**Background**
Builders of small pumps, fans and conveyors join a motor to the driven shaft with a straight-jaw flexible coupling. Two identical hubs mesh through a six-legged elastomer spider. We need the hub for 1 in shafts, sold singly.

**Goals**
- Carry 128 N·m, the rating of the hardest spider, in either direction, with a factor of at least 2 on yield.
- Run at up to 3,600 rpm.
- Let the fitter fix and release the hub on its shaft with common hand tools, without marking the shaft.
- Cost no more than $5 ex works, everything included. Tooling may be spread over two years.

**Constraints**
- Volume: 30,000 hubs a year.
- Shaft: 25.4 mm, with an AGMA 9002 class 1 clearance bore (+0.025/0 mm).
- Key: 6.35 mm square, to ASME B17.1. Shaft and key belong to the customer.
- Spider: legs 11 mm thick with parallel sides, 64 mm across the legs, joined by a web up to 35 mm across. It sets the two hub faces 19 mm apart.
- Metal must not touch metal across the coupling at 1 degree of angular or 0.38 mm of parallel misalignment.
- Room inside existing guards: 72 mm diameter and 50 mm length per hub. Nothing may stand out from the hub's outside when it turns.
- Mass: 0.7 kg at most, because the hub often overhangs a small motor bearing.
- Environment: indoors and dry, with months in a storeroom before use.
- We are a maker of power transmission parts with lathes, machining centres, presses, furnaces, gear cutting and surface treatment. Regular suppliers offer castings, forgings, bar, mouldings, plating and standard fasteners.

# The design

**What the torque does to the hub**

1. **Three jaws work at a time.** Six legs between two identical hubs mean three jaws each. With the load midway between jaw nose and rim, at 25.1 mm, each jaw takes 128,000 / 3 / 25.1 = 1,700 N. If the leg bears only on the flat part of the flank, centred at 23.2 mm, this rises to 1,840 N. I use the higher figure for stress.

2. **The key is loaded harder.** It touches the hub between 12.3 and 15.5 mm from the axis, so its force is 128,000 / 13.9 = 9,200 N. This sets the material and the body length.

**A jaw that fits a parallel leg**

3. **Flanks parallel to the leg, not radial.** Radial flanks with an 11.1 mm gap at mid-jaw would leave only about 8 mm at the nose, too little for an 11 mm leg. Each flank therefore runs parallel to the leg's centreline, 5.55 mm from it. The gap is 11.1 mm along the flat part of the flanks, and the jaw becomes a blunt wedge of 60 degrees.

4. **Nose and height.** The nose stands 18 mm from the axis, 0.5 mm clear of the largest spider web. The jaws are 17.3 mm high, which leaves 19 - 17.3 = 1.7 mm to the opposite face. One degree of tilt takes up 32.15 × sin 1° = 0.56 mm of that.

5. **Outside diameter 64.3 mm.** This just covers the 64 mm spider, and the jaw backs continue the body's cylinder. Enlarging the body to the permitted 72 mm would add about 150 g and take the hub past 0.7 kg.

**Material and process, chosen for price and strength**

6. **Pressed and sintered copper-carbon steel, MPIF FC-0208, 6.8 g/cm³.** The alternatives lose as follows:
   - Steel bar: a 65 mm blank 45 mm long weighs 1.17 kg, over 40% of it becomes chips, and the jaws still need milling. That works against the $5 aim.
   - Sand-cast iron: one degree of draft moves a flank 0.3 mm over the jaw's height. The leg would bear at one end unless the flanks were milled.
   - Die-cast aluminium: it yields at about 160 MPa, against 133 MPa on the keyway side. The factor is 1.2.

   The sintered steel yields at about 340 MPa. Pressing gives finished jaws without draft, and 30,000 hubs a year carry the tools.

7. **What the press asks of the shape.** The hub is pressed jaws down in a plain round die, with separate punches for face and jaws.
   - The walls of body and jaws are straight.
   - The 0.7 mm rim chamfers and 0.3 mm tip chamfers end in a 0.15 mm flat, so no punch has a feather edge.
   - The corners of the jaw noses have a 1.5 mm radius and jaw roots a 0.5 mm fillet.
   - The outer jaw corners have a 3.5 mm radius but meet the rim at 35 degrees. A tangent corner would thin the face punch to nothing against the die wall.
   - A ring 31 mm across and 0.3 mm deep surrounds the bore on the jaw face and runs on past the keyway.

**How long a grip on the key**

8. **Body 27 mm long.** After the ring, the chamfers and the screw hole, each keyway side keeps about 69 mm² against the key. The pressure is 9,200 / 69 = 133 MPa, a factor of 2.5. A 22 mm body would fall just under 2. The longest body the room allows, 32.7 mm, lowers the pressure to about 106 MPa but adds about 105 g of steel to every hub. I keep 27 mm.

9. **Bore and keyway are cut after sintering.** The bore allows 0.025 mm and the keyway width about 0.05 mm, closer than I expect a sintered slot to hold. The bore is turned for a finished 25.4 mm, with chamfers of 1 mm at the jaw end and 0.5 mm at the back. The keyway is broached for a finished width of 6.35 mm, its roof 28.4 mm from the far wall, which leaves 0.23 mm above the key.

10. **Keyway between two jaws, opposite the third.** Under a jaw, its roof would come within 2.3 mm of the jaw's nose.

**Holding the hub along the shaft**

11. **One set screw on the key.** A split clamping hub also spares the shaft, but needs a slit, a cross screw and a seat for its head. A radial screw needs one drilled and tapped hole. Over the keyway it bites the key, not the shaft, and draws the far wall of the bore against the shaft. At 15 N·m it presses with roughly 9 kN, an estimate that depends on friction.

12. **5/16-18 UNC × 1/2 in, cup point, bought with a locking patch.** The 4.2 mm cup fits on the 6.35 mm key. Delivered 0.8 mm under the surface, the point is 2.95 mm clear of the keyway, so the key slides in freely. Two and a quarter turns bring it down.
    - A 5/8 in screw at the same depth would already stand in the keyway.
    - A 3/8 in screw would hold by only 7 mm of full thread when tight. This one holds by 10.2 mm.

    The hole is at mid-length, with a countersink of 8.5 mm.

**Rust in a porous part**

13. **Black phosphate and oil.** About 13% of the volume is pores (1 - 6.8 / 7.85). Liquid left in them would start rust, so the hub is dried in an oven before it is oiled. The coat closes the bore and the keyway by a few microns, so both are cut larger by that much. This is meant for a dry room and a storeroom shelf, not outdoor use.

**Making the hub**

1. Press the powder. At about 600 MPa on 2,740 mm² this takes 1.6 MN.
2. Sinter, standing on the flat back.
3. Bore and chamfer, gripping the plain outside.
4. Broach the keyway.
5. Drill, countersink and tap the cross hole, which no press stroke can form.
6. Tumble, wash, phosphate, dry and oil.

**Assembly**

1. Gauge bore, keyway and thread.
2. Run the screw in to 0.8 mm under the surface and box the hub.
3. On the machine, slide the hub over shaft and key, level with the shaft end.
4. Tighten one hub's screw to 15 N·m and insert the spider.
5. Mesh the second hub, set 19 mm between the faces and tighten its screw.

**Check against the brief**

- **128 N·m, factor 2:** to be tested. The keyway side has 2.5. For the jaw root, take a section 8 mm wide at the nose, 22 mm at the rim and 12.2 mm deep, loaded at mid-height. The two bending parts add to 36 + 20 = 56 MPa, a nominal factor of 6. The small root fillet and the sharp keyway corners raise the local stress, so fatigue needs a torque test. Hubs with bodies this short are usually rated below longer ones, and the catalogue figure waits for that test.
- **3,600 rpm:** met for stress. The rim runs at 12.1 m/s, and ρv² gives 1 MPa. The hub is not balanced: the open hole above the tight screw leaves about 40 g·mm, or 6 N at that speed.
- **Hand tools, unmarked shaft:** met, with a 5/32 in hexagon key and the screw on the key.
- **Bore and key standards:** met by the drawn sizes; each hub is gauged.
- **Spider:** to be tested. The gap gives an 11 mm leg only 0.1 mm, and spiders follow trade sizes, not a public standard. Measure bought spiders before cutting the punches.
- **Misalignment:** met. At 1 degree, 1.1 mm remains at the jaw tips; at 0.38 mm offset, the flanks are still 10.7 mm apart before the legs compress.
- **Room:** met, 64.3 mm diameter in 72 mm and 44.3 mm length in 50 mm. The screw stays under the surface.
- **Mass:** met, 0.57 kg.
- **Indoor storage:** to be tested, on oiled and boxed hubs left for months in a storeroom.
- **$5:** not costed. Pressed jaws, the short body and the single screw serve it. Before release, price the powder, every operation, the screw and the box, with the tools spread over two years' 60,000 hubs.

design.py (build123d, millimetres) builds the pieces and their assembly, and ends with product, the parts list, where each made piece names the folder of its shop programs. Its other words: bodies: what moves as one, the first standing still; joints: a tree, each at 0 in the pose drawn; order: each copy with the way it comes from, and how far; show: about six seconds of the product at work; stands: false if it is held, hung or bolted down; mounted: what a wall, door or bench holds; comes_out: pulls right out; spins: how it spins; part_of: the larger machine; yearly: how many are made in a year; spec: the ratings, loads, sizes and flows of such a product.

FILE: design.py
"""L-type jaw coupling hub, size 099, with a 1 in keyed bore and a set screw."""
from math import radians, sin, sqrt, tan

from build123d import *


INCH = 25.4

# Body
OUTSIDE_D = 64.3
BODY_LENGTH = 27
RECESS_D = 31  # shallow pressed ring round the bore
RECESS_DEPTH = 0.3
RECESS_REACH = 17.5  # from the axis; the recess runs on past the keyway's roof
RIM_CHAMFER = 0.7  # pressed at 45 degrees
EDGE_LAND = 0.15  # a flat ends each pressed chamfer, so that no punch has a feather edge

# Jaws, for the six-legged size 099/100 spider
JAWS = 3
JAW_HEIGHT = 17.3
NOSE_FROM_AXIS = 18
LEG_WIDTH = 11.1  # parallel gap for a spider leg between the jaws of two hubs
NOSE_FILLET = 1.5
CORNER_FILLET = 3.5
CORNER_RUN_OUT = 0.7  # the corners meet the rim at 35 degrees, for a plain round die
ROOT_FILLET = 0.5
TIP_CHAMFER = 0.3

# Bore for a 1 in shaft, AGMA 9002 class 1 (+0.025/0); keyway for a 1/4 in square key, ASME B17.1
BORE_D = 1 * INCH
BORE_CHAMFER = 1
BACK_CHAMFER = 0.5
KEY_WIDTH = INCH / 4
OVER_KEYWAY = 28.4  # from the keyway's roof to the far wall of the bore, 28.30 to 28.55

# Cup point socket set screw 5/16-18 UNC, ASME B18.3
SCREW_D = 5 / 16 * INCH
SCREW_PITCH = INCH / 18
SCREW_LENGTH = INCH / 2
SCREW_CHAMFER = 0.6
SCREW_SUNK = 0.8  # under the hub's surface, as delivered
SOCKET_AF = 5 / 32 * INCH
SOCKET_MOUTH_D = 5
SOCKET_DEPTH = 5
CUP_D = 4.2
CUP_DEPTH = 1.2
COUNTERSINK_D = 8.5

# Ratings in N m
RATED_TORQUE = 128
SCREW_TORQUE = 15

OUTSIDE_R = OUTSIDE_D / 2
BORE_R = BORE_D / 2
HUB_LENGTH = BODY_LENGTH + JAW_HEIGHT
RECESS_Z = BODY_LENGTH - RECESS_DEPTH
FLANK_ANGLE = 90 / JAWS
KEYWAY_ROOF = OVER_KEYWAY - BORE_R
KEY_TOP = sqrt(BORE_R**2 - (KEY_WIDTH / 2) ** 2) + KEY_WIDTH / 2
SCREW_Z = BODY_LENGTH / 2
SCREW_TOP = OUTSIDE_R - SCREW_SUNK
SCREW_STROKE = SCREW_TOP - SCREW_LENGTH - KEY_TOP  # until the cup meets the shaft's key


def jaw_outlines():
    """The jaws in plan: blunt wedges, before their backs are trimmed to the body's outside."""
    apex = LEG_WIDTH / 2 / sin(radians(FLANK_ANGLE))
    flank = [(-x, (apex - x) * tan(radians(FLANK_ANGLE))) for x in (OUTSIDE_D, NOSE_FROM_AXIS)]
    with BuildSketch() as jaw:
        Polygon(*flank, *[(x, -y) for x, y in reversed(flank)], align=None)
        Circle(OUTSIDE_R + CORNER_RUN_OUT, mode=Mode.INTERSECT)
        fillet(jaw.vertices().group_by(Axis.X)[0], CORNER_FILLET)
        fillet(jaw.vertices().group_by(Axis.X)[-1], NOSE_FILLET)
    with BuildSketch() as jaws:
        with PolarLocations(0, JAWS):
            add(jaw.sketch)
    return jaws.sketch


def hub_blank(bore_d):
    """The pressed shape: back face on z = 0, jaws toward +z."""
    land_r = OUTSIDE_R - EDGE_LAND
    with BuildPart() as blank:
        # Body, with a chamfer and its flat on each rim
        with BuildSketch():
            Circle(land_r)
        extrude(amount=BODY_LENGTH)
        chamfer(blank.edges().filter_by(GeomType.CIRCLE), RIM_CHAMFER)
        with BuildSketch(Plane.XY.offset(RIM_CHAMFER)):
            Circle(OUTSIDE_R + CORNER_FILLET)
        extrude(amount=BODY_LENGTH - 2 * RIM_CHAMFER)

        # Jaws; their corners and root fillets run out through the outside diameter
        with BuildSketch(Plane.XY.offset(HUB_LENGTH - TIP_CHAMFER)):
            add(jaw_outlines())
        extrude(amount=-JAW_HEIGHT - RIM_CHAMFER)
        fillet(blank.edges(Select.NEW), ROOT_FILLET)
        with BuildSketch():
            Circle(OUTSIDE_R)
        extrude(amount=HUB_LENGTH, mode=Mode.INTERSECT)

        # Jaw tips
        with BuildSketch(Plane.XY.offset(HUB_LENGTH - TIP_CHAMFER)):
            add(jaw_outlines())
            offset(amount=-EDGE_LAND)
            Circle(land_r, mode=Mode.INTERSECT)
        extrude(amount=TIP_CHAMFER, taper=45)

        # Recess and bore
        with BuildSketch(Plane.XY.offset(BODY_LENGTH)):
            Circle(RECESS_D / 2)
        with BuildSketch(Plane.XY.offset(BODY_LENGTH)):
            Rectangle(RECESS_REACH, KEY_WIDTH, align=(Align.MIN, Align.CENTER))
        extrude(amount=-RECESS_DEPTH, taper=45, mode=Mode.SUBTRACT)
        Hole(bore_d / 2)
    return blank.part


def make_hub():
    """The finished hub, with keyway and screw hole toward +x."""
    with BuildPart() as hub:
        add(hub_blank(BORE_D))
        for z, size in ((RECESS_Z, BORE_CHAMFER), (0, BACK_CHAMFER)):
            chamfer(hub.edges().filter_by(GeomType.CIRCLE).sort_by_distance((0, 0, z))[0], size)

        # Keyway
        with BuildSketch():
            Rectangle(KEYWAY_ROOF, KEY_WIDTH, align=(Align.MIN, Align.CENTER))
        extrude(amount=BODY_LENGTH, mode=Mode.SUBTRACT)

        # Tapped hole 5/16-18 UNC-2B, through the keyway's roof
        with Locations(Plane.YZ.offset(OUTSIDE_R) * Pos(0, SCREW_Z)):
            CounterSinkHole(SCREW_D / 2, COUNTERSINK_D / 2, depth=OUTSIDE_R, counter_sink_angle=90)
    return hub.part


def make_set_screw():
    """Socket end on z = 0, cup point toward -z."""
    with BuildPart() as screw:
        with BuildSketch():
            Circle(SCREW_D / 2)
        extrude(amount=-SCREW_LENGTH)
        chamfer(screw.edges().sort_by(Axis.Z)[-1], SCREW_CHAMFER)
        chamfer(screw.edges().sort_by(Axis.Z)[0], (SCREW_D - CUP_D) / 2)
        with BuildSketch():
            RegularPolygon(SOCKET_AF / 2, 6, major_radius=False)
        extrude(amount=-SOCKET_DEPTH, mode=Mode.SUBTRACT)
        with BuildSketch():
            Circle(SOCKET_MOUTH_D / 2)
        extrude(amount=-SCREW_CHAMFER, taper=45, mode=Mode.SUBTRACT)
        with Locations((0, 0, -SCREW_LENGTH)):
            Cone(CUP_D / 2, 0, CUP_DEPTH, align=(Align.CENTER, Align.CENTER, Align.MIN), mode=Mode.SUBTRACT)
    return screw.part


# The hub lies on its side, with the jaw face on y = 0 and the screw toward -x
HUB_AT = (0, BODY_LENGTH, OUTSIDE_R)
HUB_PLACE = Location(HUB_AT, (90, 0, 180))
SCREW_AT = (-SCREW_TOP, BODY_LENGTH - SCREW_Z, OUTSIDE_R)
TIGHT = round(360 * SCREW_STROKE / SCREW_PITCH)  # degrees to the key
OUT = -round(360 * (SCREW_LENGTH + SCREW_SUNK) / SCREW_PITCH)  # until the screw leaves its thread outward
THROUGH = round(360 * (SCREW_TOP - KEYWAY_ROOF) / SCREW_PITCH)  # and inward, with no shaft in the bore

# Each spider leg presses on the middle of one jaw's flank
LEG_R = (NOSE_FROM_AXIS + OUTSIDE_R) / 2
LEG_FORCE = round(1000 * RATED_TORQUE / JAWS / LEG_R)
FLANKS = [Plane(HUB_PLACE * Rot(Z=180 + FLANK_ANGLE + 360 * k / JAWS) * Pos(LEG_R, -LEG_WIDTH / 2, BODY_LENGTH + JAW_HEIGHT / 2))
          for k in range(JAWS)]

if __name__ == "__main__":
    hub = make_hub()
    set_screw = make_set_screw()
    assembly = Compound(children=[
        HUB_PLACE * hub,  # Hub-1
        Location(SCREW_AT, (0, -90, 0)) * set_screw,  # Set screw-1
    ])

product = {
    "name": "L-type jaw coupling hub",
    "yearly": 30000,
    "part_of": "shaft drive between a motor and a pump",
    "stands": False,
    "mounted": ["Hub-1"],  # on the machine's shaft
    "pieces": {
        "Hub": {"folder": "hub", "material": "sintered steel", "finish": "blackened steel"},  # black phosphate and oil; the grade is MPIF FC-0208
        "Set screw": {
            "bought": "cup point socket set screw 5/16-18 UNC x 1/2 with locking patch, ASME B18.3",
            "material": "alloy steel 42CrMo4",  # ASTM F912 alloy steel at 45 to 53 HRC, with a nylon patch
            "finish": "blackened steel",
            "threads": [{"male": True, "d": SCREW_D, "pitch": SCREW_PITCH, "from": [0, 0, 0], "to": [0, 0, -SCREW_LENGTH]}],
        },
    },
    "bodies": {"hub": ["Hub-1"], "screw": ["Set screw-1"]},
    "joints": [
        # In use the shaft's key, which is not supplied, stops the screw at TIGHT
        {"name": "tighten", "type": "screw", "on": "hub", "moves": "screw", "at": SCREW_AT, "axis": [1, 0, 0],
         "pitch": SCREW_PITCH, "range": [OUT, THROUGH], "comes_out": True},
    ],
    "spins": {"axis": [0, 1, 0], "at": HUB_AT},  # it turns with the machine's keyed shaft, not freely
    "order": [{"put": ["Hub-1"]}, {"put": ["Set screw-1"], "from": [-1, 0, 0], "travel": 2 * SCREW_LENGTH}],
    "show": [{"move": {"tighten": OUT}, "seconds": 1.5}, {"move": {"tighten": TIGHT}, "seconds": 2},
             {"move": {"spin": 720}, "seconds": 3, "steady": True}],
    "spec": {
        "size": [OUTSIDE_D, HUB_LENGTH, OUTSIDE_D],
        "grams": 570,
        "mates": [["Hub-1", "inch bore 25.4 with square key 6.35, ASME B17.1"], ["Hub-1", "jaw hub L099"]],
        "loads": [{"joint": "tighten", "newton_metres": SCREW_TORQUE},
                  *[{"on": "Hub-1", "newtons": LEG_FORCE, "way": list(-flank.y_dir), "at": list(flank.origin)} for flank in FLANKS]],
    },
}
